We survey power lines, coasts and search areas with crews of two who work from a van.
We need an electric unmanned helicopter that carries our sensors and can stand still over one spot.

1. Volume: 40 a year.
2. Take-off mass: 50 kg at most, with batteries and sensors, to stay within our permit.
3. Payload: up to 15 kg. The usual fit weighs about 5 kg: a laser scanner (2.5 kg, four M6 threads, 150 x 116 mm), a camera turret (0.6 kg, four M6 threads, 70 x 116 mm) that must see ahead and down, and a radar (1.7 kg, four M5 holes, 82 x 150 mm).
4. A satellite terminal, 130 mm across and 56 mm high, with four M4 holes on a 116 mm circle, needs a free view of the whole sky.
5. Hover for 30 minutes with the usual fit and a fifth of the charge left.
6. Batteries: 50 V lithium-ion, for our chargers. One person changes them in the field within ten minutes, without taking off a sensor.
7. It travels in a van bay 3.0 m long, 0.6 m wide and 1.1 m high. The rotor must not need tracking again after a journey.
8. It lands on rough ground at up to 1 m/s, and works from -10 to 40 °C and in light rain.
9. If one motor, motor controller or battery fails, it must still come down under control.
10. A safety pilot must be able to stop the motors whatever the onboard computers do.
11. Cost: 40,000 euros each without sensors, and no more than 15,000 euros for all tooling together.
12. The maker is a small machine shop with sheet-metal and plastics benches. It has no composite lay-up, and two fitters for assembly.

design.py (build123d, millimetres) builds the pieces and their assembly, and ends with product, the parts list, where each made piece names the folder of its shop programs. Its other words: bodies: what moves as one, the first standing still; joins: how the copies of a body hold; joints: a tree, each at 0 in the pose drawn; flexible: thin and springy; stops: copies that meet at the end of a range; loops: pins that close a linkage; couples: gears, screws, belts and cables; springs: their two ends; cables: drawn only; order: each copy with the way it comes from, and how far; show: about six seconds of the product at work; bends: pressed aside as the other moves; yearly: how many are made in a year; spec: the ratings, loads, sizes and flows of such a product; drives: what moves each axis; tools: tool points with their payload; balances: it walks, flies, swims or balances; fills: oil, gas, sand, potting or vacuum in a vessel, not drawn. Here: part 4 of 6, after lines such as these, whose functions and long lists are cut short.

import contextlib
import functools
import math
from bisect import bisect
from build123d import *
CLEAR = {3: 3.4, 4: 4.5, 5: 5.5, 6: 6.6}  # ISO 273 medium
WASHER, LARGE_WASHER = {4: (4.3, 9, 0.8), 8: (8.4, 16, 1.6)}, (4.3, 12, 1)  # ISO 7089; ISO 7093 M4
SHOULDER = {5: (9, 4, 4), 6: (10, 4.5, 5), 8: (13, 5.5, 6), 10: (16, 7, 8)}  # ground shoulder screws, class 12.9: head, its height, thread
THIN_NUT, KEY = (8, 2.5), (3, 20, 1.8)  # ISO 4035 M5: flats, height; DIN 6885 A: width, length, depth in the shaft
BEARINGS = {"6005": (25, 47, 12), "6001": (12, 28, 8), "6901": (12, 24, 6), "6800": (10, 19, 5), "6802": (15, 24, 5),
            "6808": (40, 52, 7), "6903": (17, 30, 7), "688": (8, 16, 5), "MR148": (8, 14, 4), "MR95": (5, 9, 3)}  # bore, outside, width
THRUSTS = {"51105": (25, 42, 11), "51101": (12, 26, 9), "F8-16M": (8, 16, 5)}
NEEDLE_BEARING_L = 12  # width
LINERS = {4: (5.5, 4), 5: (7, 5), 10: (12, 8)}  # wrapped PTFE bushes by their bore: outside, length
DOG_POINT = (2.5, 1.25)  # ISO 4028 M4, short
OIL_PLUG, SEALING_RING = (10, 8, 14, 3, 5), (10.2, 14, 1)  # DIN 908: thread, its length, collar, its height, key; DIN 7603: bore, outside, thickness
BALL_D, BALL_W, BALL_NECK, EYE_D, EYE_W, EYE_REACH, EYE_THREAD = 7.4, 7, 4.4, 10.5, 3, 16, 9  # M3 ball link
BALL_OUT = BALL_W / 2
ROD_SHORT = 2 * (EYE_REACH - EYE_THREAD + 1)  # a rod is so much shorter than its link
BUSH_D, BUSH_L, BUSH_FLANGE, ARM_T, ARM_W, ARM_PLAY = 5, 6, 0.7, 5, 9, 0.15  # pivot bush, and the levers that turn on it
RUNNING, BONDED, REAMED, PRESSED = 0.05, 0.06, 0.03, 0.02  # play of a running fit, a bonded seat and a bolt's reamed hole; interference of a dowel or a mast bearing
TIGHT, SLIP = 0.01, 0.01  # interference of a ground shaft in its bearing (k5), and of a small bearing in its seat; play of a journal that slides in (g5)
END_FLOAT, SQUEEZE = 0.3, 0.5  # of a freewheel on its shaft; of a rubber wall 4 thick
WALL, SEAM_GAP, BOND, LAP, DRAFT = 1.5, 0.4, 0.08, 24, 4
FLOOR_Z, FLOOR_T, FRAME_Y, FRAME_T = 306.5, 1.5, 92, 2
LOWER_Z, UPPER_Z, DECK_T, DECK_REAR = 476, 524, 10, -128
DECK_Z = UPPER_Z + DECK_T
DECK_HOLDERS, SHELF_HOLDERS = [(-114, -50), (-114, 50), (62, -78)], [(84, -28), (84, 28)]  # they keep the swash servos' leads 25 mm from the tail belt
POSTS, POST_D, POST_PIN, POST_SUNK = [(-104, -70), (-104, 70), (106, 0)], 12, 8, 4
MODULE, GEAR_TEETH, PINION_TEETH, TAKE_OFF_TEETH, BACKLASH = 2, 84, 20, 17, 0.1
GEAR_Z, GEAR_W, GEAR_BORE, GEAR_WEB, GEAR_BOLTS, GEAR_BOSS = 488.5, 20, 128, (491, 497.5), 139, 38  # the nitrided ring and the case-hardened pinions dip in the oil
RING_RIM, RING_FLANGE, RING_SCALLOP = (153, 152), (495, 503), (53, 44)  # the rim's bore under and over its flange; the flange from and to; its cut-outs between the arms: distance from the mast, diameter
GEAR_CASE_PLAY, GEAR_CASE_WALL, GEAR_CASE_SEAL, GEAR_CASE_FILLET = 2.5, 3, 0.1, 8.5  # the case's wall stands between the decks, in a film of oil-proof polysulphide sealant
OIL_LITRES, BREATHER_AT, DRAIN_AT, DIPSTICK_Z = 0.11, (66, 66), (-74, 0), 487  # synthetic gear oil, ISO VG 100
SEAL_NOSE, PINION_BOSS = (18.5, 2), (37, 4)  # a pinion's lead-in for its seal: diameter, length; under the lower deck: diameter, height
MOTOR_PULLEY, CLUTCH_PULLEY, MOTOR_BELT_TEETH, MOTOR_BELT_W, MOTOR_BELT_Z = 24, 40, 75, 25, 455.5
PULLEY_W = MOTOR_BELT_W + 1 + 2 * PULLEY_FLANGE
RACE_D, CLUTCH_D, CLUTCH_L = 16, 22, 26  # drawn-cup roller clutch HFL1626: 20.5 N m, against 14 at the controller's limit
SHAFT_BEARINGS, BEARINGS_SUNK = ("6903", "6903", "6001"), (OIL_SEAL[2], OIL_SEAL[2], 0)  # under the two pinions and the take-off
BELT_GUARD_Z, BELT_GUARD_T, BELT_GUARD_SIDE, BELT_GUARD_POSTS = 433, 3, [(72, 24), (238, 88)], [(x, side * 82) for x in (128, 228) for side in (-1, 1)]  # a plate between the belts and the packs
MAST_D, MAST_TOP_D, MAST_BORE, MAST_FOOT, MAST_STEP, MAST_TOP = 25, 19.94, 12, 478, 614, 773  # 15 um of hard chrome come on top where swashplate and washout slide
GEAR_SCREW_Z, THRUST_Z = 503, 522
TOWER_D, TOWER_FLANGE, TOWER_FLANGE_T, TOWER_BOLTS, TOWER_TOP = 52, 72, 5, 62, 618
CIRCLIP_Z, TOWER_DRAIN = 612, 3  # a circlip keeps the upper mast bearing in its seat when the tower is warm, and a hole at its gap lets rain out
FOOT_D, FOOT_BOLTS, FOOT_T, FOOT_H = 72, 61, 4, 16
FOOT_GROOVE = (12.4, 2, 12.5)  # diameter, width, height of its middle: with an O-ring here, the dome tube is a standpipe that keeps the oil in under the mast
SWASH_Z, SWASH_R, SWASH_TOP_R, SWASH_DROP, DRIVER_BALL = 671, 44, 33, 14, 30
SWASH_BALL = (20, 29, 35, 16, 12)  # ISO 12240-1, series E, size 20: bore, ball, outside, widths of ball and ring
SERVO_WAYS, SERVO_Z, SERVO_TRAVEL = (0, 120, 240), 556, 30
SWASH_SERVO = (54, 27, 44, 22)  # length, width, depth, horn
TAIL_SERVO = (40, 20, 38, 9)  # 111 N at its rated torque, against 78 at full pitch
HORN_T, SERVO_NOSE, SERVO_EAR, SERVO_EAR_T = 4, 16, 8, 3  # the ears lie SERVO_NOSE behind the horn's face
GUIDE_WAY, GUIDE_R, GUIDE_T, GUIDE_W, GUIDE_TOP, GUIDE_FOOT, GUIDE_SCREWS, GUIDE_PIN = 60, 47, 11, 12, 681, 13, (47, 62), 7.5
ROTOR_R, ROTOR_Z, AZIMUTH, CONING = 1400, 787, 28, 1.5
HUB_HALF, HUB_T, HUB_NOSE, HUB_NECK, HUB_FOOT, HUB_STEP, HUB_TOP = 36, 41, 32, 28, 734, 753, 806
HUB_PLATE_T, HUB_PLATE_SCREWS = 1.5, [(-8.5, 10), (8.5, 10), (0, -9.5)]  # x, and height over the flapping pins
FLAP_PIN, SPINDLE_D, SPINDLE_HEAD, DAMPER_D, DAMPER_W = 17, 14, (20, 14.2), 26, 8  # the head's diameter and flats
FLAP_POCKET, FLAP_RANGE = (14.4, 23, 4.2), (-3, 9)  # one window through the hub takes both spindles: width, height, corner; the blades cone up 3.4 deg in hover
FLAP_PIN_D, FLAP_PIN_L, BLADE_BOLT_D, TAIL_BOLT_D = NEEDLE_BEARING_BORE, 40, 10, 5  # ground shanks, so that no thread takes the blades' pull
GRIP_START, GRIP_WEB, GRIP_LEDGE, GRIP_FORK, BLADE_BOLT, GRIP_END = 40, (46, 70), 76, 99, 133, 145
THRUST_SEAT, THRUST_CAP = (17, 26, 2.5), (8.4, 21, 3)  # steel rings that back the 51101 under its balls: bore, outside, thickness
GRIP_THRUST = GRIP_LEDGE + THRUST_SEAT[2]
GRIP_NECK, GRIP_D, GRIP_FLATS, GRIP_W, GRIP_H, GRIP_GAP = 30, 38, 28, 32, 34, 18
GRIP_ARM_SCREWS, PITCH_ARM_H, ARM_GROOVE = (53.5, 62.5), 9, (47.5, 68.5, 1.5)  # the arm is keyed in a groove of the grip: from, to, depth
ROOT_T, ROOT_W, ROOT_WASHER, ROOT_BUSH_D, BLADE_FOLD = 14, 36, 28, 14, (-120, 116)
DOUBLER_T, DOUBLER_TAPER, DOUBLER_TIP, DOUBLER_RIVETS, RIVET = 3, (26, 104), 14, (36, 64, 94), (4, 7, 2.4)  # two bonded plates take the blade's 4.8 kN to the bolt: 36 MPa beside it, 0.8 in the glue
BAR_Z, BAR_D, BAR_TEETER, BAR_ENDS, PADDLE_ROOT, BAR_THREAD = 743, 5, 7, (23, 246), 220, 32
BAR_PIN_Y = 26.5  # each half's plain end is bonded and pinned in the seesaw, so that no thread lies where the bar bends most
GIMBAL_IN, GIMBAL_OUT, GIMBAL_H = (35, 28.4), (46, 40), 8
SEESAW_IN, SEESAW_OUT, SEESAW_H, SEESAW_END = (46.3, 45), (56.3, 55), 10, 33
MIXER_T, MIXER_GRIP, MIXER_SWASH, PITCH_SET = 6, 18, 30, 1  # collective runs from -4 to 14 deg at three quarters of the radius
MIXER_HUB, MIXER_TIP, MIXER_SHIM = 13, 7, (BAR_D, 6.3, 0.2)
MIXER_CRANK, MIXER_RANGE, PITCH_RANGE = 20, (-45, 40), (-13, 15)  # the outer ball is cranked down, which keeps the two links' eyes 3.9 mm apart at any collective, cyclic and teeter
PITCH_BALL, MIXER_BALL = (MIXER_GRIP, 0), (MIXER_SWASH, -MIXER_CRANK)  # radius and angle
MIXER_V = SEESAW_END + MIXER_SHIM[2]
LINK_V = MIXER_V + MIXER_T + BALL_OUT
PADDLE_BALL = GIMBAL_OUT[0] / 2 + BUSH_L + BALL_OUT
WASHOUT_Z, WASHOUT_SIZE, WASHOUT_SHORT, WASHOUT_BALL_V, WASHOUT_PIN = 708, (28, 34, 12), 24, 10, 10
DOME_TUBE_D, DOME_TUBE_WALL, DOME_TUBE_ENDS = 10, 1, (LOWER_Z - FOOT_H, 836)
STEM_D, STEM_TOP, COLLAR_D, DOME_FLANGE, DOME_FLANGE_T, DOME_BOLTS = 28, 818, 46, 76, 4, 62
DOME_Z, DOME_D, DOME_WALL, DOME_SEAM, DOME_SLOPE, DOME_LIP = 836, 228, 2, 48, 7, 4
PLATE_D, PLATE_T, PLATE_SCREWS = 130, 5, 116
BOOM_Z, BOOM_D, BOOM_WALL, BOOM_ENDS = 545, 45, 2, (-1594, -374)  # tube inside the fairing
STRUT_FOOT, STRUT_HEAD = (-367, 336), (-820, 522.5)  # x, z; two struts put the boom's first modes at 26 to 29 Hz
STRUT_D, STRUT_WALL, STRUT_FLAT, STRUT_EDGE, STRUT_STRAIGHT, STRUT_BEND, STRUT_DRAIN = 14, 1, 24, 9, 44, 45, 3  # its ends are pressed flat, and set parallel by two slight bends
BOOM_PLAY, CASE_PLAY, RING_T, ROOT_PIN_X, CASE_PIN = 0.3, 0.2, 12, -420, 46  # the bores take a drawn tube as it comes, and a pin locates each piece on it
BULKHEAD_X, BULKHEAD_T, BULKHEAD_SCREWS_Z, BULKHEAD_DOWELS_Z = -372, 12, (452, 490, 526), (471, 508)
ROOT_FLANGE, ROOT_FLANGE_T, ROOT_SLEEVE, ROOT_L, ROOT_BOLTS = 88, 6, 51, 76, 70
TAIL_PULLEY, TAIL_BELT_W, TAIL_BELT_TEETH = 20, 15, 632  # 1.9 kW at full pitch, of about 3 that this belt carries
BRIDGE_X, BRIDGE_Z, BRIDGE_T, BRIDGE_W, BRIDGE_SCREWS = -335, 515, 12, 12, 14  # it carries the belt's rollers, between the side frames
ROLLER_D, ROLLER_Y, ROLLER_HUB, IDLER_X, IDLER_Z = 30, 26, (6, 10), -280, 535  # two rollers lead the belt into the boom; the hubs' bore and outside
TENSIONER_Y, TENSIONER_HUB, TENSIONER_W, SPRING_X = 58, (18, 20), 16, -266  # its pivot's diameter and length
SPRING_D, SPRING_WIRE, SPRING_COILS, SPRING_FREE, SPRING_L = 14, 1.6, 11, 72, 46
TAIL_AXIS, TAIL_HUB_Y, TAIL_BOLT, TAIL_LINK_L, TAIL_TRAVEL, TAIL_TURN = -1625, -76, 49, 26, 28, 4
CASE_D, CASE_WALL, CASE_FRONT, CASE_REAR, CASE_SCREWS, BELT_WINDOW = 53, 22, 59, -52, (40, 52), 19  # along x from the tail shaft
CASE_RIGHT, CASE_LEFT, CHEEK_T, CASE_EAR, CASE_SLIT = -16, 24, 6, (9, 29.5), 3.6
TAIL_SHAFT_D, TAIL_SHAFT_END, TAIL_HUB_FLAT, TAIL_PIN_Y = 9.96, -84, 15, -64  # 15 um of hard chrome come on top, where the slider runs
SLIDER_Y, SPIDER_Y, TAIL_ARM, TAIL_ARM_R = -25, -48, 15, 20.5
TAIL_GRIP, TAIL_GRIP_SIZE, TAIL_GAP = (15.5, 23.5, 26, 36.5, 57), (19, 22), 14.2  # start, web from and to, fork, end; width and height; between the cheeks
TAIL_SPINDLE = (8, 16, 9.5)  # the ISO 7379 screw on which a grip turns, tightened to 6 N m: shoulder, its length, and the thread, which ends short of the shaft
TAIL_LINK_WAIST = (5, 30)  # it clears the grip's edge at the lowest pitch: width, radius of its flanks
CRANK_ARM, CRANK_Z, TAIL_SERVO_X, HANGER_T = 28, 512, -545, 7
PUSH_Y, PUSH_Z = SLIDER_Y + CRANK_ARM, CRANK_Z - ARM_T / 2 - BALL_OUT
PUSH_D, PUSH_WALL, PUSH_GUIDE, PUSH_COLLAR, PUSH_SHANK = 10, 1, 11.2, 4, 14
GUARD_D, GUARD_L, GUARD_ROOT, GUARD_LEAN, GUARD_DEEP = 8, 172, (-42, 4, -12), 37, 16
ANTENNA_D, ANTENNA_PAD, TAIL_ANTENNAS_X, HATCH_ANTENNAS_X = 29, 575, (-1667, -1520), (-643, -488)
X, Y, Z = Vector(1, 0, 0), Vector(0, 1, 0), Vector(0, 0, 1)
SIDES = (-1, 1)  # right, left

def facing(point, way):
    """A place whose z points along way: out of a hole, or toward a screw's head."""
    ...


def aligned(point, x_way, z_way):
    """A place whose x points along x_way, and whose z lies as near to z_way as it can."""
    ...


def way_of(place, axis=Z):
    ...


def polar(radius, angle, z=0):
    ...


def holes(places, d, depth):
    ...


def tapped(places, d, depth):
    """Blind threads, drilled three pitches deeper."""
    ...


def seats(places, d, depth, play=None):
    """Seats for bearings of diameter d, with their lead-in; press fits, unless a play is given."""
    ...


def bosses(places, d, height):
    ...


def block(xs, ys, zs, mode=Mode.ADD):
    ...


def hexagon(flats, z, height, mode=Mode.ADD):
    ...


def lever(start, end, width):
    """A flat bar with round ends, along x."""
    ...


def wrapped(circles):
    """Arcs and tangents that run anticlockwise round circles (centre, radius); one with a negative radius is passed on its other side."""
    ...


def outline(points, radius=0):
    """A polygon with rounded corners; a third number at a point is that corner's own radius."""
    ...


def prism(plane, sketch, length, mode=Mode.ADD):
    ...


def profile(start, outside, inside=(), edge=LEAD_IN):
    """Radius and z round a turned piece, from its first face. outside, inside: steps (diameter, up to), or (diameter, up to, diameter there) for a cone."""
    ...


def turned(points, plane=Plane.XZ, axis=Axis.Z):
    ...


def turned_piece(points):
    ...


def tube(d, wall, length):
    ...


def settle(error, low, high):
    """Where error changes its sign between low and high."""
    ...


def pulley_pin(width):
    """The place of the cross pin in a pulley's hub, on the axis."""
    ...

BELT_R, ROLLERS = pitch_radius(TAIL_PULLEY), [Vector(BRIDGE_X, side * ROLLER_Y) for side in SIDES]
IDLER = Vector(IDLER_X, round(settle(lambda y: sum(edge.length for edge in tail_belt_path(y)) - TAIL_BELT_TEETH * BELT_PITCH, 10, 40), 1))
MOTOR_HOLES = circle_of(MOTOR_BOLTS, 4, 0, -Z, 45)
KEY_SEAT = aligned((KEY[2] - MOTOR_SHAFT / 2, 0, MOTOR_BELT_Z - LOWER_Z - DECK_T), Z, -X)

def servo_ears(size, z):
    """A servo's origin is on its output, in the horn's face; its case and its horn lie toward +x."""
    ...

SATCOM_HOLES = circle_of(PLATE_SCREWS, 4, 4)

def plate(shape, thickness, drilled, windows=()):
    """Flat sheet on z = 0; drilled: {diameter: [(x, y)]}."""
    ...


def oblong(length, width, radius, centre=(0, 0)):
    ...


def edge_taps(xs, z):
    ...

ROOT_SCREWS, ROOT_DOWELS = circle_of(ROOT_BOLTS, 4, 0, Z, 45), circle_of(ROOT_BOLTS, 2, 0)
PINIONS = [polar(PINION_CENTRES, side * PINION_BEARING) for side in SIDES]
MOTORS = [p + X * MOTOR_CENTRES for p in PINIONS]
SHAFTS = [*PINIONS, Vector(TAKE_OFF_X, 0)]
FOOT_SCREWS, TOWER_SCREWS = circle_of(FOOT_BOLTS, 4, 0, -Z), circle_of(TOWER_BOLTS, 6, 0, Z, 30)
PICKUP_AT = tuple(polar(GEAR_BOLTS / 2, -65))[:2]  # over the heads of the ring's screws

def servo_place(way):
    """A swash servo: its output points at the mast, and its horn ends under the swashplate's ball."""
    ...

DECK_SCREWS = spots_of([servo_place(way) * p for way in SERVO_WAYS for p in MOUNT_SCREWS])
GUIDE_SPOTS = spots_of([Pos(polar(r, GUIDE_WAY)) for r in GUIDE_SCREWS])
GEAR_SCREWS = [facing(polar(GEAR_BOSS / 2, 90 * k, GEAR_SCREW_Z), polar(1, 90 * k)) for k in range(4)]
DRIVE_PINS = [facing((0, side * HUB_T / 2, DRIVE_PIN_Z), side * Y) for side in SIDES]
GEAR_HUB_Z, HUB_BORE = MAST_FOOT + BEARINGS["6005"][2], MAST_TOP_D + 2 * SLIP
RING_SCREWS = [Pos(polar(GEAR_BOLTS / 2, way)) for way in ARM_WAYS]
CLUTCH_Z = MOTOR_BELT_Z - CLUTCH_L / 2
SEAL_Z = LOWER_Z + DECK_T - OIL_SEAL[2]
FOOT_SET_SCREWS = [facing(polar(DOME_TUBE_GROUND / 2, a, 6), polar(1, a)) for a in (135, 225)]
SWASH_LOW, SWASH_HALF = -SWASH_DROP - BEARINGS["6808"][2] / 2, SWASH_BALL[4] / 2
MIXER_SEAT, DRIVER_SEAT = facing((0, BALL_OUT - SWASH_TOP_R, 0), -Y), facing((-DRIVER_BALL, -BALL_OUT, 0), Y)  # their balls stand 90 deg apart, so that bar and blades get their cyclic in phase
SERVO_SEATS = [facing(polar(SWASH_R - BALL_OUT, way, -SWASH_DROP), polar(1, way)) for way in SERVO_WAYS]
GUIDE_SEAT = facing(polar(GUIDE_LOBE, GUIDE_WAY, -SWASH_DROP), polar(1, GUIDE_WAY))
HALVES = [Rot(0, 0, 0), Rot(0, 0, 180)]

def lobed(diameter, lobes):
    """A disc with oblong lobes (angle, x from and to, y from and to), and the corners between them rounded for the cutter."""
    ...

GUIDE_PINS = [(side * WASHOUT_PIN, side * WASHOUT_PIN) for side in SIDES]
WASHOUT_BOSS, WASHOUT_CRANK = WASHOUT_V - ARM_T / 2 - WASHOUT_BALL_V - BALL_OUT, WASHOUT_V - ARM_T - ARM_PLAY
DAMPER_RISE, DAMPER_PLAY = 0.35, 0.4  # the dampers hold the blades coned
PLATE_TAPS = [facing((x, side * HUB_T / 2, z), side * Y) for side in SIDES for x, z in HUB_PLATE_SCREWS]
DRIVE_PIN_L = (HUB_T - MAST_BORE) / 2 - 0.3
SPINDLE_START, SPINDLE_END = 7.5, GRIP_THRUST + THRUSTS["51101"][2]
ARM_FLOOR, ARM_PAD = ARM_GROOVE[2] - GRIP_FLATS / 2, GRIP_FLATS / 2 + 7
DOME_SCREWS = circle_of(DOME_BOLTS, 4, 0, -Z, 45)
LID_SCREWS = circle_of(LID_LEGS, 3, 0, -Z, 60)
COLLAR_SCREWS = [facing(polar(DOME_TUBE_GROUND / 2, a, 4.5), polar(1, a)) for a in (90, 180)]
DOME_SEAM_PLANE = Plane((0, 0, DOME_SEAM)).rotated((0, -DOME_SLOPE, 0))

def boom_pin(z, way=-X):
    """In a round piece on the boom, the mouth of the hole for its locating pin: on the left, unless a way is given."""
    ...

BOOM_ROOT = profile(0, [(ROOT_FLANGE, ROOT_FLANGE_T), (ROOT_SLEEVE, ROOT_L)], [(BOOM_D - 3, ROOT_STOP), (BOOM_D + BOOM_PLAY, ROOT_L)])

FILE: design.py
def make_boom_root():
    with BuildPart() as root:
        turned(BOOM_ROOT)
        holes([Pos(0, 0, ROOT_FLANGE_T) * p for p in ROOT_SCREWS], CLEAR[6], ROOT_FLANGE_T)
        holes([Pos(0, 0, ROOT_FLANGE_T) * p for p in ROOT_DOWELS], 5 + REAMED, ROOT_FLANGE_T)
        holes([boom_pin(BULKHEAD_X - ROOT_PIN_X)], 3.1, 10)
    return root.part


def boom_ring(lobe, thickness):
    """A ring that is bonded round the boom tube; x to the right, y up, z aft."""
    blank = plate(lobed(CASE_D, [(0, *lobe)]), thickness, {BOOM_D + BOOM_PLAY: [(0, 0)]})
    with BuildPart() as ring:
        add(blank)
        holes([boom_pin(thickness / 2)], 3.1, 10)
    return ring.part


def make_antenna_holder():
    blank = boom_ring(((-6, 6), (0, ANTENNA_PAD - BOOM_Z)), RING_T)
    with BuildPart() as holder:
        add(blank)
        holes([facing((0, ANTENNA_PAD - BOOM_Z, RING_T / 2), Y)], 6, 12)
    return holder.part


STRUT_SEATS = [facing((side * CASE_D / 2, STRUT_HEAD[1] - BOOM_Z, RING_T / 2), side * X) for side in SIDES]
STRUT_SPAN, STRUT_OFFSET = math.dist(STRUT_FOOT, STRUT_HEAD), FRAME_Y - CASE_D / 2 - 2 * STRUT_WALL


def strut_run(angle):
    """The straight between the bends."""
    return (STRUT_SPAN + 2 * (STRUT_EDGE - STRUT_STRAIGHT - STRUT_BEND * math.sin(math.radians(angle)))) / math.cos(math.radians(angle))


STRUT_ANGLE = settle(lambda a: strut_run(a) * math.sin(math.radians(a)) + 2 * STRUT_BEND * (1 - math.cos(math.radians(a))) - STRUT_OFFSET, 1, 30)


def make_strut_collar():
    corners = [((side * (CASE_D / 2 - 3), -26), 3) for side in SIDES]
    blank = plate(Face(Wire(wrapped([((0, 0), CASE_D / 2), *corners]))), RING_T, {BOOM_D + BOOM_PLAY: [(0, 0)]})
    with BuildPart() as collar:
        add(blank)
        holes([boom_pin(RING_T / 2)], 3.1, 10)
        tapped(STRUT_SEATS, 5, 10)
    return collar.part


def make_strut():
    """Along x from the hole in its foot, stepping toward +y."""
    start, width = -STRUT_EDGE, math.pi * (STRUT_D - STRUT_WALL) / 2 + STRUT_WALL
    flat, full, middle = start + STRUT_FLAT, start + STRUT_FLAT + 1.2 * STRUT_D, Vector(STRUT_SPAN, STRUT_OFFSET) / 2
    bend = [Vector(start + STRUT_STRAIGHT, STRUT_BEND) + polar(STRUT_BEND, share * STRUT_ANGLE - 90) for share in (0, 0.5, 1)]
    path = Wire([Edge.make_line((full, 0), bend[0]), Edge.make_three_point_arc(*bend), Edge.make_line(bend[2], middle)])
    across = lambda x: Plane((x, 0, 0), x_dir=Z, z_dir=X)
    with BuildPart() as half:
        with BuildSketch(across(full)):
            Circle(STRUT_D / 2)
            Circle(STRUT_D / 2 - STRUT_WALL, mode=Mode.SUBTRACT)
        sweep(path=path)
        with BuildSketch(across(start)):
            SlotOverall(width, 2 * STRUT_WALL)
        extrude(amount=STRUT_FLAT)
        for wall, mode in ((0, Mode.ADD), (STRUT_WALL - 0.01, Mode.SUBTRACT)):
            with BuildSketch(across(flat)):
                SlotOverall(width - 2 * wall, 2 * (STRUT_WALL - wall))
            with BuildSketch(across(full)):
                SlotOverall(STRUT_D - 2 * wall + 0.02, STRUT_D - 2 * wall)
            loft(ruled=True, mode=mode)
        holes([facing((0, STRUT_WALL, 0), Y)], CLEAR[5], 2 * STRUT_WALL)
        holes([Pos(bend[2] + polar(STRUT_D, STRUT_ANGLE, STRUT_D))], STRUT_DRAIN, 2 * STRUT_D)
    with BuildPart() as strut:
        add(half.part)
        add(Pos(2 * middle) * Rot(0, 0, 180) * half.part)
    return strut.part


TAIL_SERVO_PLACE = aligned((TAIL_SERVO_X, PUSH_Y - BALL_OUT, PUSH_Z - TAIL_SERVO[3]), X, Y)
TAIL_SERVO_EARS = [TAIL_SERVO_PLACE * p for p in servo_ears(TAIL_SERVO, -SERVO_NOSE)]


def make_servo_hanger():
    face, height = BALL_OUT - PUSH_Y + SERVO_NOSE + SERVO_EAR_T, PUSH_Z - TAIL_SERVO[3] - BOOM_Z
    blank = boom_ring(((face, face + 6), (height - 6, 0)), HANGER_T)
    with BuildPart() as hanger:
        add(blank)
        holes([facing((face, height, HANGER_T / 2), -X)], 3, 6)
    return hanger.part


PUSH_SHORT = 2 * EYE_REACH
PUSH_L = TAIL_SERVO_X - TAIL_AXIS - CRANK_ARM - PUSH_SHORT
PUSH_END = profile(0, [(PUSH_D - 2 * PUSH_WALL - 0.2, PUSH_SHANK), (PUSH_D, PUSH_SHANK + PUSH_COLLAR)])


def make_push_rod():
    return tube(PUSH_D, PUSH_WALL, PUSH_L - 2 * PUSH_COLLAR)


def make_push_rod_end():
    with BuildPart() as end:
        turned(PUSH_END)
        tapped([Pos(0, 0, PUSH_SHANK + PUSH_COLLAR)], 3, 9)
    return end.part


BRIDGE_TOP, TENSIONER = BRIDGE_Z + BRIDGE_T, Vector(BRIDGE_X, TENSIONER_Y)
SPRING_SEATS = [facing((SPRING_X, IDLER.Y - TENSIONER_W / 2 - back, BRIDGE_Z + BRIDGE_T / 2), way) for back, way in ((SPRING_L, Y), (0, -Y))]  # on the bridge, on the tensioner
BRIDGE, LEVER = Pos(BRIDGE_X, 0, BRIDGE_Z), Pos(TENSIONER + Z * BRIDGE_Z)

def make_bridge():
    """A bar across the frame, with a horn on the right that backs the tensioner's spring."""
    bar, pad, boss, seat = BRIDGE_W / 2, BRIDGE_SCREWS / 2 + 4.5, TENSIONER_HUB[0] / 2, BRIDGE.inverse() * SPRING_SEATS[0]
    reach, face = seat.position.X + SPRING_D / 2, seat.position.Y
    end = [(bar, FRAME_Y - 20, 6.2), (pad, FRAME_Y - 13), (pad, FRAME_Y), (-pad, FRAME_Y), (-pad, FRAME_Y - 13), (-bar, FRAME_Y - 20, 6.2)]
    left = [(bar, TENSIONER_Y - 16, 6.2), (boss, TENSIONER_Y - 8), (pad, FRAME_Y - 13), (pad, FRAME_Y), (-pad, FRAME_Y), (-pad, FRAME_Y - 13), (-boss, TENSIONER_Y - 8), (-bar, TENSIONER_Y - 16, 6.2)]
    horn = [(bar, face - 13, 6.2), (reach, face - 8), (reach, face), (bar, face, 6.2)]
    blank = plate(outline([*[(p[0], -p[1], *p[2:]) for p in end[::-1]], *horn, *left], 1), BRIDGE_T, {6: [(0, p.Y) for p in ROLLERS], 8: [(0, TENSIONER_Y)]})
    with BuildPart() as bridge:
        add(blank)
        edge_taps([side * BRIDGE_SCREWS / 2 for side in SIDES], BRIDGE_T / 2)
        holes([seat], 5, 12)
    return bridge.part


def make_tensioner():
    """Its origin is on its pivot, level with the bridge's underside; it carries the idler ahead of the bridge."""
    idler, seat, (hub, length), half = IDLER - TENSIONER, LEVER.inverse() * SPRING_SEATS[1], TENSIONER_HUB, TENSIONER_W / 2
    nose, top, under = seat.position.X + SPRING_D / 2, IDLER_Z - BRIDGE_Z, BRIDGE_T + 0.1
    head = [(idler, half), *[((nose - 1, idler.Y + side * (half - 1)), 1) for side in SIDES]]
    with BuildPart() as tensioner:
        extrude(Face(Wire(wrapped(head))), under, dir=Z)
        extrude(Pos(0, 0, under) * Face(Wire(wrapped([((0, 0), hub / 2), *head]))), top - under, dir=Z)
        bosses([Pos(0, 0, under)], hub, length - 0.2)
        holes([Pos(0, 0, under + length)], LINERS[10][0], 2 * length)
        holes([Pos(idler + Z * top)], 6, top)
        tapped([seat], 5, 10)
    return tensioner.part


def make_spring():
    return tube(SPRING_D, SPRING_WIRE, SPRING_L)


# ================================================================ tail
CRANK_PAD = facing((CRANK_ARM, SLIDER_Y, CRANK_Z - BOOM_Z + ARM_T / 2 + ARM_PLAY), -Z)
CLAMP_SCREWS = [facing((x, -CASE_EAR[0], CASE_EAR[1]), -Y) for x in CASE_SCREWS]
GUARD_PLACE = facing(GUARD_ROOT, (-math.sin(math.radians(GUARD_LEAN)), 0, -math.cos(math.radians(GUARD_LEAN))))


def tail_case_blank():
    """Before its clamp is slit. Its origin is on the tail shaft, in the boom's axis."""
    pad, antenna, drop = ANTENNA_PAD - BOOM_Z, TAIL_ANTENNAS_X[0] - TAIL_AXIS, CRANK_PAD.position.Z
    (x, _, z), slope = GUARD_ROOT, math.tan(math.radians(GUARD_LEAN))
    cheeks = outline([(CASE_WALL, 18, 0), (-8, 18), (-20, 13, 8), (CASE_REAR, 13, 0), (CASE_REAR, z + (x - CASE_REAR) * slope), (x + (z + 18) / slope, -18), (CASE_WALL, -18, 0)], 4)
    ears = (0, (-CASE_EAR[0], CASE_EAR[0]), (0, CASE_EAR[1] + 3.5))
    clamp, wall = lobed(CASE_D, [ears]), lobed(CASE_D, [ears, (0, (SLIDER_Y - 4, CASE_RIGHT), (drop, -14))])
    with BuildPart() as case:
        prism(Plane.XZ.offset(-CASE_LEFT), cheeks, CASE_LEFT - CASE_RIGHT)
        prism(Plane.XY.offset(-30), oblong(2 * CASE_WALL, CASE_LEFT - CASE_RIGHT - 2 * CHEEK_T, 6.2, (0, (CASE_LEFT + CASE_RIGHT) / 2)), 60, Mode.SUBTRACT)
        prism(Plane.YZ.offset(CASE_WALL), clamp, CASE_FRONT - CASE_WALL)
        prism(Plane.YZ.offset(CASE_WALL), wall, 2 * (CRANK_ARM - CASE_WALL))
        prism(Plane.XZ.offset(-6), oblong(12, pad, 0, (antenna, pad / 2)), 12)
        holes([facing((CASE_FRONT, 0, 0), X)], BOOM_D + CASE_PLAY, CASE_FRONT + TAIL_AXIS - BOOM_ENDS[0])
        prism(Plane.YZ.offset(BELT_WINDOW), oblong(TAIL_BELT_W + 5, 40, 3.2), 20, Mode.SUBTRACT)
        holes([facing((0, CASE_LEFT, 0), Y)], 13.5, CASE_LEFT - CASE_RIGHT)
        seats([facing((0, CASE_LEFT, 0), Y), facing((0, CASE_RIGHT, 0), -Y)], *BEARINGS["688"][1:])
        holes(CLAMP_SCREWS, 3, 2 * CASE_EAR[0])
        holes(CLAMP_SCREWS, CLEAR[3], CASE_EAR[0])
        tapped([CRANK_PAD], 3, 8)
        tapped([Pos(antenna, 0, pad)], 6, 7)
        holes([GUARD_PLACE], GUARD_D + BONDED, GUARD_DEEP)
    return case.part


def make_tail_case():
    blank = tail_case_blank()
    with BuildPart() as case:
        add(blank)
        block((CASE_WALL, CASE_FRONT), (-CASE_SLIT / 2, CASE_SLIT / 2), (0, 40), Mode.SUBTRACT)
    return case.part


GUARD = profile(-GUARD_DEEP, [(GUARD_D, 6), (GUARD_D, GUARD_L, 5)])


def make_tail_guard():
    return turned_piece(GUARD)


# The tail rotor's pieces have z along the shaft, toward the left, and x along the upright blade.
THIRDS = [Rot(0, 0, 120 * k) for k in range(3)]
TAIL_HUB = profile(TAIL_SHAFT_END, [(34, TAIL_HUB_Y + 8), (16, TAIL_PIN_Y + 4)], [(10, TAIL_PIN_Y + 4)])


def tail_shaft_blank(stock=0):
    """stock is left on the outside for grinding."""
    return profile(TAIL_SHAFT_END, [(TAIL_SHAFT_D + stock, CASE_RIGHT), (BEARINGS["688"][0] - SLIP + stock, CASE_LEFT)], edge=0.3)


def make_tail_shaft():
    with BuildPart() as shaft:
        turned(tail_shaft_blank())
        tapped([Pos(0, 0, CASE_LEFT - TAIL_SHAFT_END)], 4, 6)  # its drill stops short of the pulley's pin
        holes([facing((0, 10, TAIL_PIN_Y - TAIL_SHAFT_END), Y)], 3 + REAMED, 20)
        holes([Pos(0, 0, -TAIL_SHAFT_END) * pulley_pin(TAIL_BELT_W) * Pos(0, 0, 10)], 3 + REAMED, 20)
    return shaft.part


def make_tail_hub():
    with BuildPart() as hub:
        turned(TAIL_HUB)
        hexagon(2 * TAIL_HUB_FLAT, -1, 40, Mode.INTERSECT)
        holes([third * facing((TAIL_HUB_FLAT, 0, TAIL_HUB_Y - TAIL_SHAFT_END), X) for third in THIRDS], SHOULDER[TAIL_SPINDLE[0]][2], TAIL_HUB_FLAT - 3)
        holes([facing((0, 10, TAIL_PIN_Y - TAIL_SHAFT_END), Y)], 3 - PRESSED, 20)
    return hub.part


LUG_SEAT = facing((TAIL_ARM_R, -TAIL_ARM, 0), X)


def make_tail_grip():
    start, web, thrust, fork, end = TAIL_GRIP
    half, height = TAIL_GRIP_SIZE[0] / 2, TAIL_GRIP_SIZE[1]
    plan = outline([(start, half, 1), (end, half, 6), (end, -half, 6), (start, -half, 0)])
    lug = outline([(0, -4, 0), (0, 4, 0), (-TAIL_ARM - 4, 4), (-TAIL_ARM - 4, -4)], 3.5)
    with BuildPart() as grip:
        prism(Plane.XY.offset(-height / 2), plan, height)
        prism(Plane.YZ.offset(start), lug, TAIL_ARM_R - start)
        prism(Plane.XZ.offset(-half), oblong(2 * (end - fork), TAIL_GAP + RUNNING, 3.2, (end, 0)), 2 * half, Mode.SUBTRACT)
        seats([facing((start, 0, 0), -X)], BEARINGS["MR148"][1], web - start)
        holes([facing((end, 0, 0), X)], THRUSTS["F8-16M"][1] + 0.1, end - thrust)  # it leaves a shallow flute in each cheek, and the blade's bushes bear on both sides of that
        holes([facing((start, 0, 0), -X)], TAIL_SPINDLE[0] + 3, web - start + 0.3)
        holes([facing((end, 0, 0), X)], TAIL_SPINDLE[0] + 0.3, end)
        holes([Pos(TAIL_BOLT, 0, height / 2)], TAIL_BOLT_D + REAMED, height)
        holes([LUG_SEAT], 3, TAIL_ARM_R - start)
    return grip.part


SPIDER_T, SLIDER_HALF, SLIDER_END = 6, BEARINGS["6802"][2] / 2, SPIDER_Y - 7
SLIDER = profile(SLIDER_END, [(16, SPIDER_Y - SPIDER_T / 2), (56, SPIDER_Y + SPIDER_T / 2), (17.5, SLIDER_Y - SLIDER_HALF), (BEARINGS["6802"][0] - BONDED, SLIDER_Y + SLIDER_HALF)],
                 [(LINERS[10][0], SLIDER_Y + SLIDER_HALF)], edge=0.3)  # it slides on a lined bush at each end


def make_tail_slider():
    arm = [(3, -TAIL_ARM - 4, 2), (TAIL_ARM_R, -TAIL_ARM - 4, 1), (TAIL_ARM_R, -TAIL_ARM + 4, 1), (10, -3, 3.2)]
    plan = outline([(*tuple((third * Pos(x, y)).position)[:2], r) for third in THIRDS for x, y, r in arm])
    with BuildPart() as slider:
        turned(SLIDER)
        prism(Plane.XY, plan, 40, Mode.INTERSECT)
        tapped([third * Pos(0, 0, SPIDER_Y - SLIDER_END) * LUG_SEAT for third in THIRDS], 3, 7)
    return slider.part


def make_tail_link():
    waist, radius = TAIL_LINK_WAIST
    flanks = [(TAIL_LINK_L / 2, side * (waist / 2 + radius)) for side in SIDES]
    return plate(lever(0, TAIL_LINK_L, 8), ARM_T, {BUSH_D + REAMED: [(0, 0), (TAIL_LINK_L, 0)], 2 * radius: flanks})


RING_SEAT = facing((CRANK_Z - BOOM_Z + BALL_OUT, 0, 0), -X)


def make_slider_ring():
    plan = lobed(30, [(0, (RING_SEAT.position.X, 0), (-3, 3))])
    with BuildPart() as ring:
        prism(Plane.XY.offset(-SLIDER_HALF - 1), plan, 2 * SLIDER_HALF + 2)
        holes([Pos(0, 0, SLIDER_HALF + 1)], BEARINGS["6802"][1] + BONDED, 2 * SLIDER_HALF + 1)
        holes([Pos(0, 0, 0)], 21, 10)
        tapped([RING_SEAT], 3, 7)
    return ring.part


def make_bell_crank():
    plan = outline([(5.5, -6, 5.5), (5.5, CRANK_ARM + 4.5), (-4.5, CRANK_ARM + 4.5), (-4.5, 6), (-CRANK_ARM - 6, 6, 5.5), (-CRANK_ARM - 6, -6, 5.5)], 4)
    return plate(plan, ARM_T, {LINERS[BUSH_D][0]: [(0, 0)], 3: [(0, CRANK_ARM)], BALL_D + 0.1: [(-CRANK_ARM, 0)]})


# ================================================================ assembly: each copy with its body, in the order of putting together
PLACES, BODIES, JOINS, JOINTS, STOPS, LOOPS, STEPS = {}, {"frame": []}, [], [], [], [], [[]]
ALONG = Rot(0, 90, 0)  # lays a turned piece along x


def xyz(point):
    return [round(c, 4) for c in Vector(point)]


def copy_of(piece, body, place):
    PLACES.setdefault(piece, []).append(place)
    BODIES.setdefault(body, []).append(name := f"{piece}-{len(PLACES[piece])}")
    return name


def step(names, way, travel):
    STEPS[-1].append({"put": names, "from": xyz(Vector(way).normalized()), "travel": travel})
    return names


def put(piece, body, place, way=None, travel=60, **joins):
    """One copy, which comes along its own z unless a way is given; joins: kind=the other copy."""
    name, = step([copy_of(piece, body, place)], way or way_of(place), travel)
    JOINS.extend([name, other, kind] for kind, other in joins.items())
    return name


def put_unit(parts, place, way, travel=60):
    """The parts of one bought unit: {piece: body}."""
    return step([copy_of(piece, body, place) for piece, body in parts.items()], way, travel)


def screws(size, body, places, kind="Screw", travel=4):
    """Screws that go in the same way are one step. Every thread in metal that has no lock nut gets threadlocker."""
    ways = {}
    for place in places:
        ways.setdefault(tuple(xyz(way_of(place))), []).append(copy_of(f"{kind} {size}", body, place))
    return [name for way, names in ways.items() for name in step(names, way, float(size.split("x")[1]) + travel)]


def bolt(d, length, body, head, grip):
    screws(f"M{d}x{length}", body, [head])
    return put(f"Lock nut M{d}", body, head * Pos(0, 0, -grip) * Rot(180, 0, 0), travel=12)


def shoulder_bolt(d, body, head, grip, washer=False):
    """Its shoulder ends just short of the far face, so that the lock nut clamps."""
    size, foot = SHOULDER[d][2], head * Pos(0, 0, -grip) * Rot(180, 0, 0)
    put(f"Shoulder screw {d}x{grip - 0.5:g}", body, head, travel=grip + 1.75 * size)
    if washer:
        put(f"Washer M{size}", body, foot, travel=15)
    put(f"Lock nut M{size}", body, foot * Pos(0, 0, WASHER[size][2] if washer else 0), travel=15)


def bearing(name, place, outside, inside, way, housing, travel=30, shaft=None, join="press"):
    """A bearing that is pulled both ways is bonded with retaining compound; the others are pressed against a shoulder."""
    rings = put_unit({f"Bearing {name} outer": outside, f"Bearing {name} inner": inside}, place, way, travel)
    JOINS.extend([ring, seat, join] for ring, seat in zip(rings, (housing, shaft)) if seat)
    return rings[1]


def thrust(name, place, housing, shaft, way, travel):
    put_unit({f"Thrust {name} housing washer": housing, f"Thrust {name} shaft washer": shaft}, place, way, travel)


@contextlib.contextmanager
def aside(name, way, travel):
    """What is put within this is built aside, and then goes in as one."""
    STEPS.append([])
    yield
    steps = STEPS.pop()
    STEPS[-1].append({"group": name, "steps": steps})
    step([f"@{name}"], way, travel)


def joint(name, kind, on, place, span=None, axis=Z, **more):
    """The joint has the name of the body that it moves."""
    JOINTS.append({"name": name, "type": kind, "on": on, "moves": name, "at": xyz(place.position), "axis": xyz(way_of(place, axis))} | ({"range": list(span)} if span else {}) | more)


def loop(first, second, place, **more):
    LOOPS.append({"between": [first, second], "at": xyz(place.position), "axis": xyz(way_of(place))} | more)


def ball_on(seat):
    return seat * Pos(0, 0, BALL_OUT)


def span_of(start, end):
    return (ball_on(end).position - ball_on(start).position).length


def link(name, rod, start, end, way=None, studs=False):
    """A rod with two ball eyes; start and end: (body, the face that the ball is screwed to, the screw's length or 0 if it follows later)."""
    a, b = ball_on(start[1]), ball_on(end[1])
    along = (b.position - a.position).normalized()
    length = PUSH_L - 2 * PUSH_COLLAR if studs else round(span_of(start[1], end[1])) - ROD_SHORT
    with aside(name, way or way_of(a) + way_of(b), PUSH_L + 60 if studs else 12):
        shaft = put(rod, name, facing((a.position + b.position - along * length) / 2, along))
        for body, ball, out in ((start[0], a, -along), (end[0], b, along)):
            if studs:
                put("Push rod end", name, facing(ball.position - out * (EYE_REACH + PUSH_COLLAR + PUSH_SHANK), out), travel=20, glue=shaft)
                put("Stud M3x16", name, facing(ball.position - out * EYE_REACH / 2, out), travel=12)
            step([copy_of("Link eye", name, aligned(ball.position, -out, way_of(ball))), copy_of("Link ball", body, ball)], out, 12)
    for body, seat, screw in (start, end):
        screws(f"M3x{screw}", body, [seat * Pos(0, 0, BALL_W)] * bool(screw))
    joint(name, "ball", start[0], facing(a.position, along), (-35, 35))
    loop(name, end[0], b, type="ball")


def liner(bore, body, place, lever_copy):
    put(f"Liner {bore}", body, place, travel=10, press=lever_copy)


def pivot(body, seat):
    """A steel bush, screwed fast, on which a lever turns."""
    put("Pivot bush", body, seat, travel=10)
    screws("M3x12", body, [seat * Pos(0, 0, BUSH_L)])


ROTOR = Rot(0, 0, AZIMUTH)
UPPER, LOWER, SWASH = Pos(0, 0, UPPER_Z), Pos(0, 0, LOWER_Z), Pos(0, 0, SWASH_Z)


def meshed(centre, teeth, z):
    """A pinion's place, turned so that its teeth fall between those of the main gear."""
    way = math.degrees(math.atan2(centre.Y, centre.X))
    return Pos(centre + Z * z) * Rot(0, 0, way + 180 + (180 + (way - AZIMUTH) * GEAR_TEETH) / teeth)


def fit_gearbox():
    """The flanges of tower and tube foot, the pickup and each screw that opens into the gear case go in with sealant. The ball bearings are 2RS."""
    deck = put("Lower deck", "frame", LOWER)
    shafts = {"right pinion": "Pinion-1", "left pinion": "Pinion-2", "take-off": "Take-off pinion-1"}
    bearing("6005", Pos(0, 0, MAST_FOOT), "frame", "rotor", Z, deck, shaft="Mast-1")
    frame_dowels("gearbox", deck)
    for body, name, centre, sunk in zip(shafts, SHAFT_BEARINGS, SHAFTS, BEARINGS_SUNK):
        bearing(name, LOWER * Pos(centre + Z * (DECK_T - sunk - BEARINGS[name][2])), "frame", body, Z, deck, shaft=shafts[body])
    for centre in PINIONS:
        put("Oil seal", "frame", Pos(centre + Z * SEAL_Z), travel=10, press=deck)
    for x, y in POSTS:
        put("Post", "frame", Pos(x, y, LOWER_Z + DECK_T - POST_SUNK))
    screws("M5x16", "frame", [facing((x, y, LOWER_Z), -Z) for x, y in POSTS])
    put("Gear case", "frame", LOWER * Pos(0, 0, DECK_T + GEAR_CASE_SEAL), glue=deck)
    with aside("main gear", Z, 60):
        put("Mast", "rotor", ROTOR * Pos(0, 0, MAST_FOOT))
        put("Gear hub", "rotor", ROTOR * Pos(0, 0, GEAR_HUB_Z), -Z)
        screws("M6x12", "rotor", [ROTOR * p for p in GEAR_SCREWS])
        put("Gear ring", "rotor", ROTOR * Pos(0, 0, GEAR_Z), travel=300)
        screws("M5x12", "rotor", [ROTOR * Pos(0, 0, RING_FLANGE[1]) * p for p in RING_SCREWS])
    joint("rotor", "hinge", "frame", Pos(0, 0, ROTOR_Z), axis=-Z)
    for body, centre in zip(shafts, PINIONS):
        put("Pinion", body, meshed(centre, PINION_TEETH, CLUTCH_Z), travel=100)
    take_off = meshed(SHAFTS[2], TAKE_OFF_TEETH, 0)
    put("Take-off pinion", "take-off", take_off * Pos(0, 0, MAST_FOOT))
    for body, centre in zip(shafts, SHAFTS):
        bearing("6001", UPPER * Pos(centre), "frame", body, Z, None, 40, shafts[body])
        joint(body, "hinge", "frame", Pos(centre + Z * GEAR_Z))
    put("Sealing cap", "frame", LOWER * Pos(SHAFTS[2] - Z * PINION_BOSS[1]), -Z, 10, press=deck)
    thrust("51105", Pos(0, 0, THRUST_Z + THRUSTS["51105"][2]) * Rot(180, 0, 0), "frame", "rotor", Z, 270)
    with aside("upper deck", Z, 270):
        upper = put("Upper deck", "frame", UPPER)
        JOINS.extend([f"Bearing 6001 outer-{k}", upper, "glue"] for k in (2, 3, 4))  # in weak retaining compound, which holds at the oil's 90 °C and lets go when the seats are heated well past that
        for k, way in enumerate(SERVO_WAYS, 1):
            place = servo_place(way)
            with aside(f"servo {k}", Z, 40):
                put("Servo mount", "frame", place)
                put_unit({"Swash servo": "frame", "Swash servo horn": f"servo {k}"}, place, Z, 40)
                screws("M3x12", "frame", [place * p for p in servo_ears(SWASH_SERVO, -SERVO_NOSE)])
            joint(f"servo {k}", "hinge", "frame", place, (-SERVO_TRAVEL, SERVO_TRAVEL))
            link(f"servo link {k}", "Servo rod", (f"servo {k}", place * Pos(SWASH_SERVO[3], 0, 0), 12), ("outer ring", SWASH * SERVO_SEATS[k - 1], 0), way_of(place))
        put("Swash guide", "frame", Rot(0, 0, GUIDE_WAY) * Pos(0, 0, DECK_Z))
        screws("M4x16", "frame", [facing((x, y, UPPER_Z), -Z) for x, y in DECK_SCREWS])
        screws("M4x18", "frame", [facing((x, y, UPPER_Z), -Z) for x, y in GUIDE_SPOTS])
    screws("M5x16", "frame", [Pos(x, y, DECK_Z) for x, y in POSTS])
    tower = put("Tower", "frame", UPPER, travel=270)
    screws("M5x14", "frame", [Pos(0, 0, DECK_Z + TOWER_FLANGE_T) * p for p in TOWER_SCREWS])
    bearing("6005", Pos(0, 0, CIRCLIP_Z - BEARINGS["6005"][2]), "frame", "rotor", Z, tower, 190)
    put("Circlip", "frame", Pos(0, 0, CIRCLIP_Z), travel=180, snap=tower)
    put("Speed pickup", "frame", Pos(*PICKUP_AT, DECK_Z), travel=60)
    for plug, port, travel in (("Breather", Pos(*BREATHER_AT, DECK_Z), 55), ("Drain plug", facing((*DRAIN_AT, LOWER_Z), -Z), 12)):
        put("Sealing ring", "frame", port, travel=5)
        put(plug, "frame", port * Pos(0, 0, SEALING_RING[2]), travel=travel)
    for x, y in DECK_HOLDERS:
        put("Cable holder", "frame", Pos(x, y, DECK_Z), travel=10, glue=upper)
    drive = take_off * Pos(0, 0, BOOM_Z)
    wheel = put("Take-off pulley", "take-off", drive)
    put("Dowel 3x20", "take-off", drive * pulley_pin(TAIL_BELT_W) * Pos(0, 0, -10), travel=24, press=wheel)
    for side, shaft, centre, motor in zip(("right", "left"), shafts, PINIONS, MOTORS):
        body, foot, pulley = f"{side} motor", Pos(motor + Z * (LOWER_Z + DECK_T)), Pos(motor + Z * MOTOR_BELT_Z) * Rot(180, 0, 0)
        put_unit({"Motor stator": "frame", "Motor rotor": body}, foot, Z, 70)
        joint(body, "hinge", "frame", foot)
        screws("M5x18", "frame", [Pos(motor + Z * LOWER_Z) * p for p in MOTOR_HOLES])
        put("Key", body, foot * KEY_SEAT, travel=5)
        put("Motor pulley", body, pulley, travel=45)
        put("Large washer M4", body, washer := pulley * Pos(0, 0, PULLEY_W / 2), travel=10)
        screws("M4x10", body, [washer * Pos(0, 0, LARGE_WASHER[2])], "Button screw")
        put("Clutch spacer", shaft, Pos(centre + Z * (CLUTCH_Z + CLUTCH_L + END_FLOAT)), -Z, 45)
        with aside(f"{side} freewheel", -Z, 45):
            wheel = put("Clutch pulley", shaft, Pos(centre + Z * MOTOR_BELT_Z))
            put("Roller clutch", shaft, Pos(centre + Z * CLUTCH_Z), press=wheel)
        end = facing(centre + Z * CLUTCH_Z, -Z)
        put("Shaft washer", shaft, end, travel=10)
        screws("M5x12", shaft, [end * Pos(0, 0, 2)], "Button screw")
        STEPS[-1].append({"put": [copy_of("Motor belt", "frame", Pos(centre + Z * MOTOR_BELT_Z))], "in_place": "threaded"})  # it slides on from below with the motor's pulley
    foot = Pos(0, 0, LOWER_Z - FOOT_H)
    with aside("tube foot", -Z, 20):
        put("Tube foot", "frame", foot)
        put("O-ring", "frame", foot * Pos(0, 0, FOOT_GROOVE[2]), travel=8)
    screws("M4x12", "frame", [Pos(0, 0, LOWER_Z - FOOT_T) * p for p in FOOT_SCREWS])
    step([copy_of("Guard post", "frame", facing((x, y, LOWER_Z), -Z)) for x, y in BELT_GUARD_POSTS], -Z, 10)
    put("Belt guard", "frame", Pos(0, 0, BELT_GUARD_Z), -Z, 10)
    screws("M4x8", "frame", [facing((x, y, BELT_GUARD_Z), -Z) for x, y in BELT_GUARD_POSTS], "Sunk screw")


def fit_swashplate():
    with aside("swashplate", Z, 140):
        outer = put("Outer swash ring", "outer ring", SWASH)
        race = bearing("6808", SWASH * Pos(0, 0, SWASH_LOW), "outer ring", "inner ring", Z, outer, join="glue")
        inner = put("Inner swash ring", "inner ring", ROTOR * SWASH, glue=race)
        JOINS.append([put_unit({"Swash race": "inner ring", "Swash ball": "collective"}, SWASH, Z)[0], inner, "glue"])
    screws("M3x12", "outer ring", [SWASH * seat * Pos(0, 0, BALL_W) for seat in SERVO_SEATS])
    ball = facing(polar(GUIDE_R, GUIDE_WAY, SWASH_Z - SWASH_DROP), polar(1, GUIDE_WAY))
    put("Guide ball", "guide ball", ball, Z, 35)
    put("Dowel 3x24", "outer ring", SWASH * GUIDE_SEAT * Pos(0, 0, -GUIDE_PIN), travel=30, press=outer)
    joint("collective", "slide", "rotor", SWASH, (-11, 11))
    joint("inner ring", "ball", "collective", SWASH, (-10, 10))
    joint("outer ring", "hinge", "inner ring", SWASH)
    joint("guide ball", "slide", "outer ring", ball, (-4, 4))
    loop("frame", "guide ball", ball, type="slot", along=xyz(Z))


BAR, MIXER_FACE = Pos(0, 0, BAR_Z), Pos(0, -MIXER_V, 0) * Rot(90, 0, 0)
SPINDLE_AXIS = Pos(FLAP_PIN, 0, ROTOR_Z) * Rot(0, -CONING, 0) * Pos(-FLAP_PIN, 0, 0)
PITCH_SEAT, PADDLE_SEAT = facing((MIXER_GRIP, BALL_OUT - LINK_V, 0), -Y), BAR * facing((GIMBAL_OUT[0] / 2 + BUSH_L, 0, 0), X)
WASHOUT_PIVOT = Pos(0, WASHOUT_SIZE[1] / 2, WASHOUT_Z) * Rot(-90, 0, 0)
WASHOUT_SEAT = WASHOUT_PIVOT * facing((PADDLE_BALL, 0, ARM_PLAY - WASHOUT_BOSS), -Z)


def mixer_seat(ball, teeter=0, turn=0):
    return BAR * Rot(-teeter, 0, 0) * MIXER_FACE * Rot(0, 0, turn) * Pos(polar(*ball, MIXER_T))


MIXER_LINK, PITCH_LINK = span_of(mixer_seat(MIXER_BALL), SWASH * MIXER_SEAT), span_of(mixer_seat(PITCH_BALL), SPINDLE_AXIS * Rot(-PITCH_SET, 0, 0) * PITCH_SEAT)
SERVO_LINK, PADDLE_LINK = SWASH_Z - SWASH_DROP - SERVO_Z, span_of(WASHOUT_SEAT, PADDLE_SEAT)
HALF_NAMES, TEETERS = ("fore", "aft"), (BAR_TEETER, -BAR_TEETER)

def head_pose(teeter):
    """The mixer's turn and the blade's pitch that go with a tilt of the stabiliser bar."""
    turn = settle(lambda a: span_of(mixer_seat(MIXER_BALL, teeter, a), SWASH * MIXER_SEAT) - MIXER_LINK, -30, 30)
    pitch = settle(lambda a: span_of(mixer_seat(PITCH_BALL, teeter, turn), SPINDLE_AXIS * Rot(-a, 0, 0) * PITCH_SEAT) - PITCH_LINK, -20, 20)
    return turn, pitch


def fit_head():
    halves = [(name, ROTOR * half, teeter, *head_pose(teeter)) for name, half, teeter in zip(HALF_NAMES, HALVES, TEETERS)]
    with aside("washout", Z, 90):
        put("Washout base", "washout", ROTOR * Pos(0, 0, WASHOUT_Z))
        for name, half, *_ in halves:
            arm, seat = f"{name} washout arm", half * WASHOUT_PIVOT
            pin, ball = seat * facing((-WASHOUT_SHORT, 0, ARM_PLAY - WASHOUT_CRANK), -Z), ball_on(half * SWASH * DRIVER_SEAT)
            hub = (pin * Pos(0, 0, ARM_PLAY + ARM_T / 2)).position
            with aside(arm, way_of(seat), 45):
                liner(BUSH_D, arm, seat * Pos(0, 0, ARM_PLAY), put("Washout arm", arm, seat * Pos(0, 0, ARM_PLAY)))
                step([copy_of("Radius link", f"{name} radius link", aligned(ball.position, hub - ball.position, way_of(ball))), copy_of("Radius link ball", "inner ring", ball)], -Z, 15)
                pivot(arm, pin)
            pivot("washout", seat)
            joint(arm, "hinge", "washout", seat, (-25, 25))
            joint(f"{name} radius link", "hinge", arm, pin, (-35, 35))
            loop(f"{name} radius link", "inner ring", ball, type="ball")
    joint("washout", "slide", "rotor", Pos(0, 0, WASHOUT_Z), (-7, 7))
    screws("M3x12", "inner ring", [half * SWASH * DRIVER_SEAT * Pos(0, 0, BALL_W) for _, half, *_ in halves])
    with aside("hub", Z, 100):
        hub = put("Hub", "rotor", ROTOR * Pos(0, 0, ROTOR_Z))
        for _, half, *_ in halves:
            liner(4, "rotor", half * BAR * facing((0, HUB_NECK / 2 - LINERS[4][1], 0), Y), hub)
            for side in SIDES:
                cup = half * facing((FLAP_PIN, side * (HUB_T / 2 - NEEDLE_BEARING_L - 0.2), ROTOR_Z), side * Y)
                JOINS.append([put_unit({"Needle cup": "rotor", "Needles": "rotor"}, cup, way_of(cup), 20)[0], hub, "press"])
        gimbal = put("Gimbal ring", "paddle pitch", ROTOR * BAR, -Z, 20)
        for _, half, *_ in halves:
            put("Dowel 4x10", "paddle pitch", half * BAR * facing((0, SWASH_BALL[0] / 2 + 0.2, 0), Y), travel=14, press=gimbal)
        with aside("seesaw", -Z, 25):
            seesaw = put("Seesaw", "teeter", ROTOR * BAR * Rot(-BAR_TEETER, 0, 0))
            for _, half, teeter, *_ in halves:
                liner(BUSH_D, "teeter", half * BAR * facing((SEESAW_IN[0] / 2, 0, 0), X), seesaw)
                bar = half * BAR * Rot(-teeter, 0, 0)
                put("Stabiliser bar", "teeter", bar * aligned((0, -BAR_ENDS[0], 0), X, -Y), travel=14, glue=seesaw)  # in retaining compound
                put("Spring pin 2x10", "teeter", bar * Pos(0, -BAR_PIN_Y, SEESAW_H / 2), travel=14, press=seesaw)
        for (_, half, *_), (x, y) in zip(halves, GUIDE_PINS):
            put("Pivot bush", "paddle pitch", half * PADDLE_SEAT * Pos(0, 0, -BUSH_L), travel=10)
            put("Dowel 3x45", "rotor", ROTOR * facing((x, y, HUB_FOOT + 6), -Z), travel=10, press=hub)
        bearing("6800", Pos(0, 0, HUB_TOP - BEARINGS["6800"][2]), "rotor", "frame", Z, hub)
    for place in DRIVE_PINS:
        put("Drive pin", "rotor", ROTOR * place * Pos(0, 0, -DRIVE_PIN_L - 0.1), travel=18)
    joint("paddle pitch", "hinge", "rotor", ROTOR * BAR, (-18, 18), Y)
    joint("teeter", "hinge", "paddle pitch", ROTOR * BAR, (-10 + BAR_TEETER, 10 + BAR_TEETER), X, holds_by="load")
    for k, (name, half, *_) in enumerate(halves, 1):
        flap, spindle, hinge = f"{name} flap", half * SPINDLE_AXIS, half * facing((FLAP_PIN, 0, ROTOR_Z), -Y)
        eye = put("Spindle", flap, spindle * Pos(SPINDLE_START, 0, 0) * ALONG, travel=35)
        put("Flapping pin", flap, hinge * Pos(0, 0, -FLAP_PIN_L / 2), travel=45, press=eye)
        put("Damper", "rotor", half * Pos(HUB_HALF - DAMPER_W, 0, ROTOR_Z + DAMPER_RISE) * ALONG, way_of(spindle, X), 65, press=hub)
        put("Damper washer", flap, spindle * Pos(HUB_HALF + DAMPER_PLAY, 0, 0) * ALONG, travel=60, press=eye)
        joint(flap, "hinge", "rotor", hinge, [angle - CONING for angle in FLAP_RANGE], holds_by="load")
        STOPS.append({"joint": flap, "at": FLAP_RANGE[0] - CONING, "between": [f"Blade grip-{k}", hub]})
    for half in HALVES:
        put("Hub plate", "rotor", ROTOR * half * aligned((0, -HUB_T / 2, ROTOR_Z), X, -Y), travel=10)
    screws("M4x8", "rotor", [ROTOR * Pos(0, 0, ROTOR_Z) * p * Pos(0, 0, HUB_PLATE_T) for p in PLATE_TAPS], "Button screw")
    for name, half, teeter, turn, pitch in halves:
        body, flap, mixer, grip, bar = f"{name} grip", f"{name} flap", f"{name} mixer", half * SPINDLE_AXIS * Rot(-pitch, 0, 0), half * BAR * Rot(-teeter, 0, 0)
        at, out = (lambda u: grip * Pos(u, 0, 0) * ALONG), way_of(grip, X)
        with aside(body, out, 55):
            housing = put("Blade grip", body, at(GRIP_START))
            bearing("6901", at(GRIP_START), body, flap, -out, housing)
            bearing("6901", at(GRIP_WEB[1]), body, flap, out, housing, 90)
            put("Pitch arm", body, grip, way_of(grip, -Y), 10)
            screws("M4x14", body, [grip * facing((u, -ARM_PAD, 0), -Y) for u in GRIP_ARM_SCREWS])
        put("Thrust seat", body, at(GRIP_LEDGE), travel=85)
        thrust("51101", at(GRIP_THRUST), body, flap, out, 85)
        put("Thrust cap", flap, at(SPINDLE_END), travel=75)
        screws("M8x20", flap, [at(SPINDLE_END + THRUST_CAP[2])])
        joint(body, "hinge", flap, at(GRIP_START), [round(pitch - angle, 2) for angle in PITCH_RANGE[::-1]])
        face = bar * MIXER_FACE
        put("Mixer shim", "teeter", face * Pos(0, 0, -MIXER_SHIM[2]), travel=220)
        with aside(mixer, way_of(face), 220):
            housing = put("Mixer", mixer, face * Rot(0, 0, turn))
            for k, side in enumerate(SIDES):
                bearing("MR95", face * Pos(0, 0, k * BEARINGS["MR95"][2]), mixer, "teeter", side * way_of(face), housing, 10)
        joint(mixer, "hinge", "teeter", face, [round(angle - turn, 2) for angle in MIXER_RANGE])
        put("Mixer shim", "teeter", face * Pos(0, 0, MIXER_T), travel=220)
        collar = face * Pos(0, 0, MIXER_T + MIXER_SHIM[2]) * Rot(0, 0, 90)
        put("Collar", "teeter", collar, travel=220)
        screws("M3x3", "teeter", [collar * facing((0, BAR_D / 2 + 3, 3), Y)], "Set screw")
        put("Thin nut M5", "teeter", bar * facing((0, THIN_NUT[1] - PADDLE_ROOT, 0), -Y), travel=32)
        paddle = bar * aligned((0, -PADDLE_ROOT, 0), -Y, Z)
        put("Paddle afterbody", "teeter", paddle, way_of(paddle, Y), 20, glue=put("Paddle", "teeter", paddle, way_of(bar, -Y), 30))
        link(f"{name} paddle link", "Paddle rod", (f"{name} washout arm", half * WASHOUT_SEAT, 14), ("paddle pitch", half * PADDLE_SEAT, 18))
        link(f"{name} mixer link", "Mixer rod", (f"{name} mixer", half * mixer_seat(MIXER_BALL, teeter, turn), 12), ("inner ring", half * SWASH * MIXER_SEAT, 12))
        link(f"{name} pitch link", "Pitch rod", (f"{name} mixer", half * mixer_seat(PITCH_BALL, teeter, turn), 12), (body, grip * PITCH_SEAT, 14))


def fit_blades():
    for name, half, teeter in zip(HALF_NAMES, HALVES, TEETERS):
        body, root = f"{name} grip", ROTOR * half * SPINDLE_AXIS * Rot(-head_pose(teeter)[1], 0, 0) * Pos(BLADE_BOLT, 0, 0)
        with aside(f"{name} blade", way_of(root, X), 45):
            blade = put("Blade", f"{name} blade", root)
            put("Blade afterbody", f"{name} blade", root, way_of(root, Y), 20, glue=blade)
            doublers = [put("Root doubler", f"{name} blade", root * aligned((0, 0, side * (ROOT_T / 2 - DOUBLER_T)), X, side * Z), travel=10, glue=blade) for side in SIDES]
            bush = put("Root bush", f"{name} blade", root * Pos(0, 0, 0.1 - ROOT_T / 2), travel=20)
            JOINS.extend([bush, doubler, "glue"] for doubler in doublers)
            step([copy_of("Rivet 4x14", f"{name} blade", root * Pos(x, 0, ROOT_T / 2)) for x in DOUBLER_RIVETS], way_of(root), 20)  # squeezed, against peel
            washers = [put("Root washer", f"{name} blade", root * facing((0, 0, side * ROOT_T / 2), side * Z), travel=5, glue=doubler) for side, doubler in zip(SIDES, doublers)]
        shoulder_bolt(BLADE_BOLT_D, body, root * Pos(0, 0, GRIP_H / 2), GRIP_H, True)
        joint(f"{name} blade", "hinge", body, root, BLADE_FOLD, holds_by=[washers[0], f"Blade grip-{HALF_NAMES.index(name) + 1}"])


def fit_dome():
    put("Dome tube", "frame", Pos(0, 0, DOME_TUBE_ENDS[0]), travel=360)
    screws("M4x6", "frame", [Pos(0, 0, LOWER_Z - FOOT_H) * p * Pos(0, 0, 6 - DOG_POINT[1]) for p in FOOT_SET_SCREWS], "Dog screw")
    with aside("dome", Z, 35):
        put("Dome stem", "frame", Pos(0, 0, HUB_TOP), -Z, 10, press=put("Dome collar", "frame", Pos(0, 0, STEM_TOP)))
        put("Dome bowl", "frame", Pos(0, 0, DOME_Z), travel=10)
        put("Dome plate", "frame", Pos(0, 0, DOME_Z + DOME_WALL), travel=70)
        screws("M4x10", "frame", [Pos(0, 0, DOME_Z - DOME_FLANGE_T) * p for p in DOME_SCREWS])
        antenna = Pos(0, 0, DOME_Z + DOME_WALL + PLATE_T)
        put("Satellite antenna", "frame", antenna, travel=70)
        screws("M4x8", "frame", [antenna * p for p in SATCOM_HOLES])
    screws("M4x16", "frame", [Pos(0, 0, STEM_TOP) * p * Pos(0, 0, 16 - DOG_POINT[1]) for p in COLLAR_SCREWS], "Dog screw")
    seam = Pos(0, 0, DOME_Z) * Location(DOME_SEAM_PLANE)
    with aside("lid", Z, 70):  # it goes on once the antenna's lead is plugged in
        put("Lid frame", "frame", seam, -way_of(seam), 20, glue=put("Dome lid", "frame", Pos(0, 0, BOND) * seam))
    screws("2.9x13", "frame", [Pos(0, 0, DOME_Z) * p for p in LID_SCREWS], "Tapping screw")
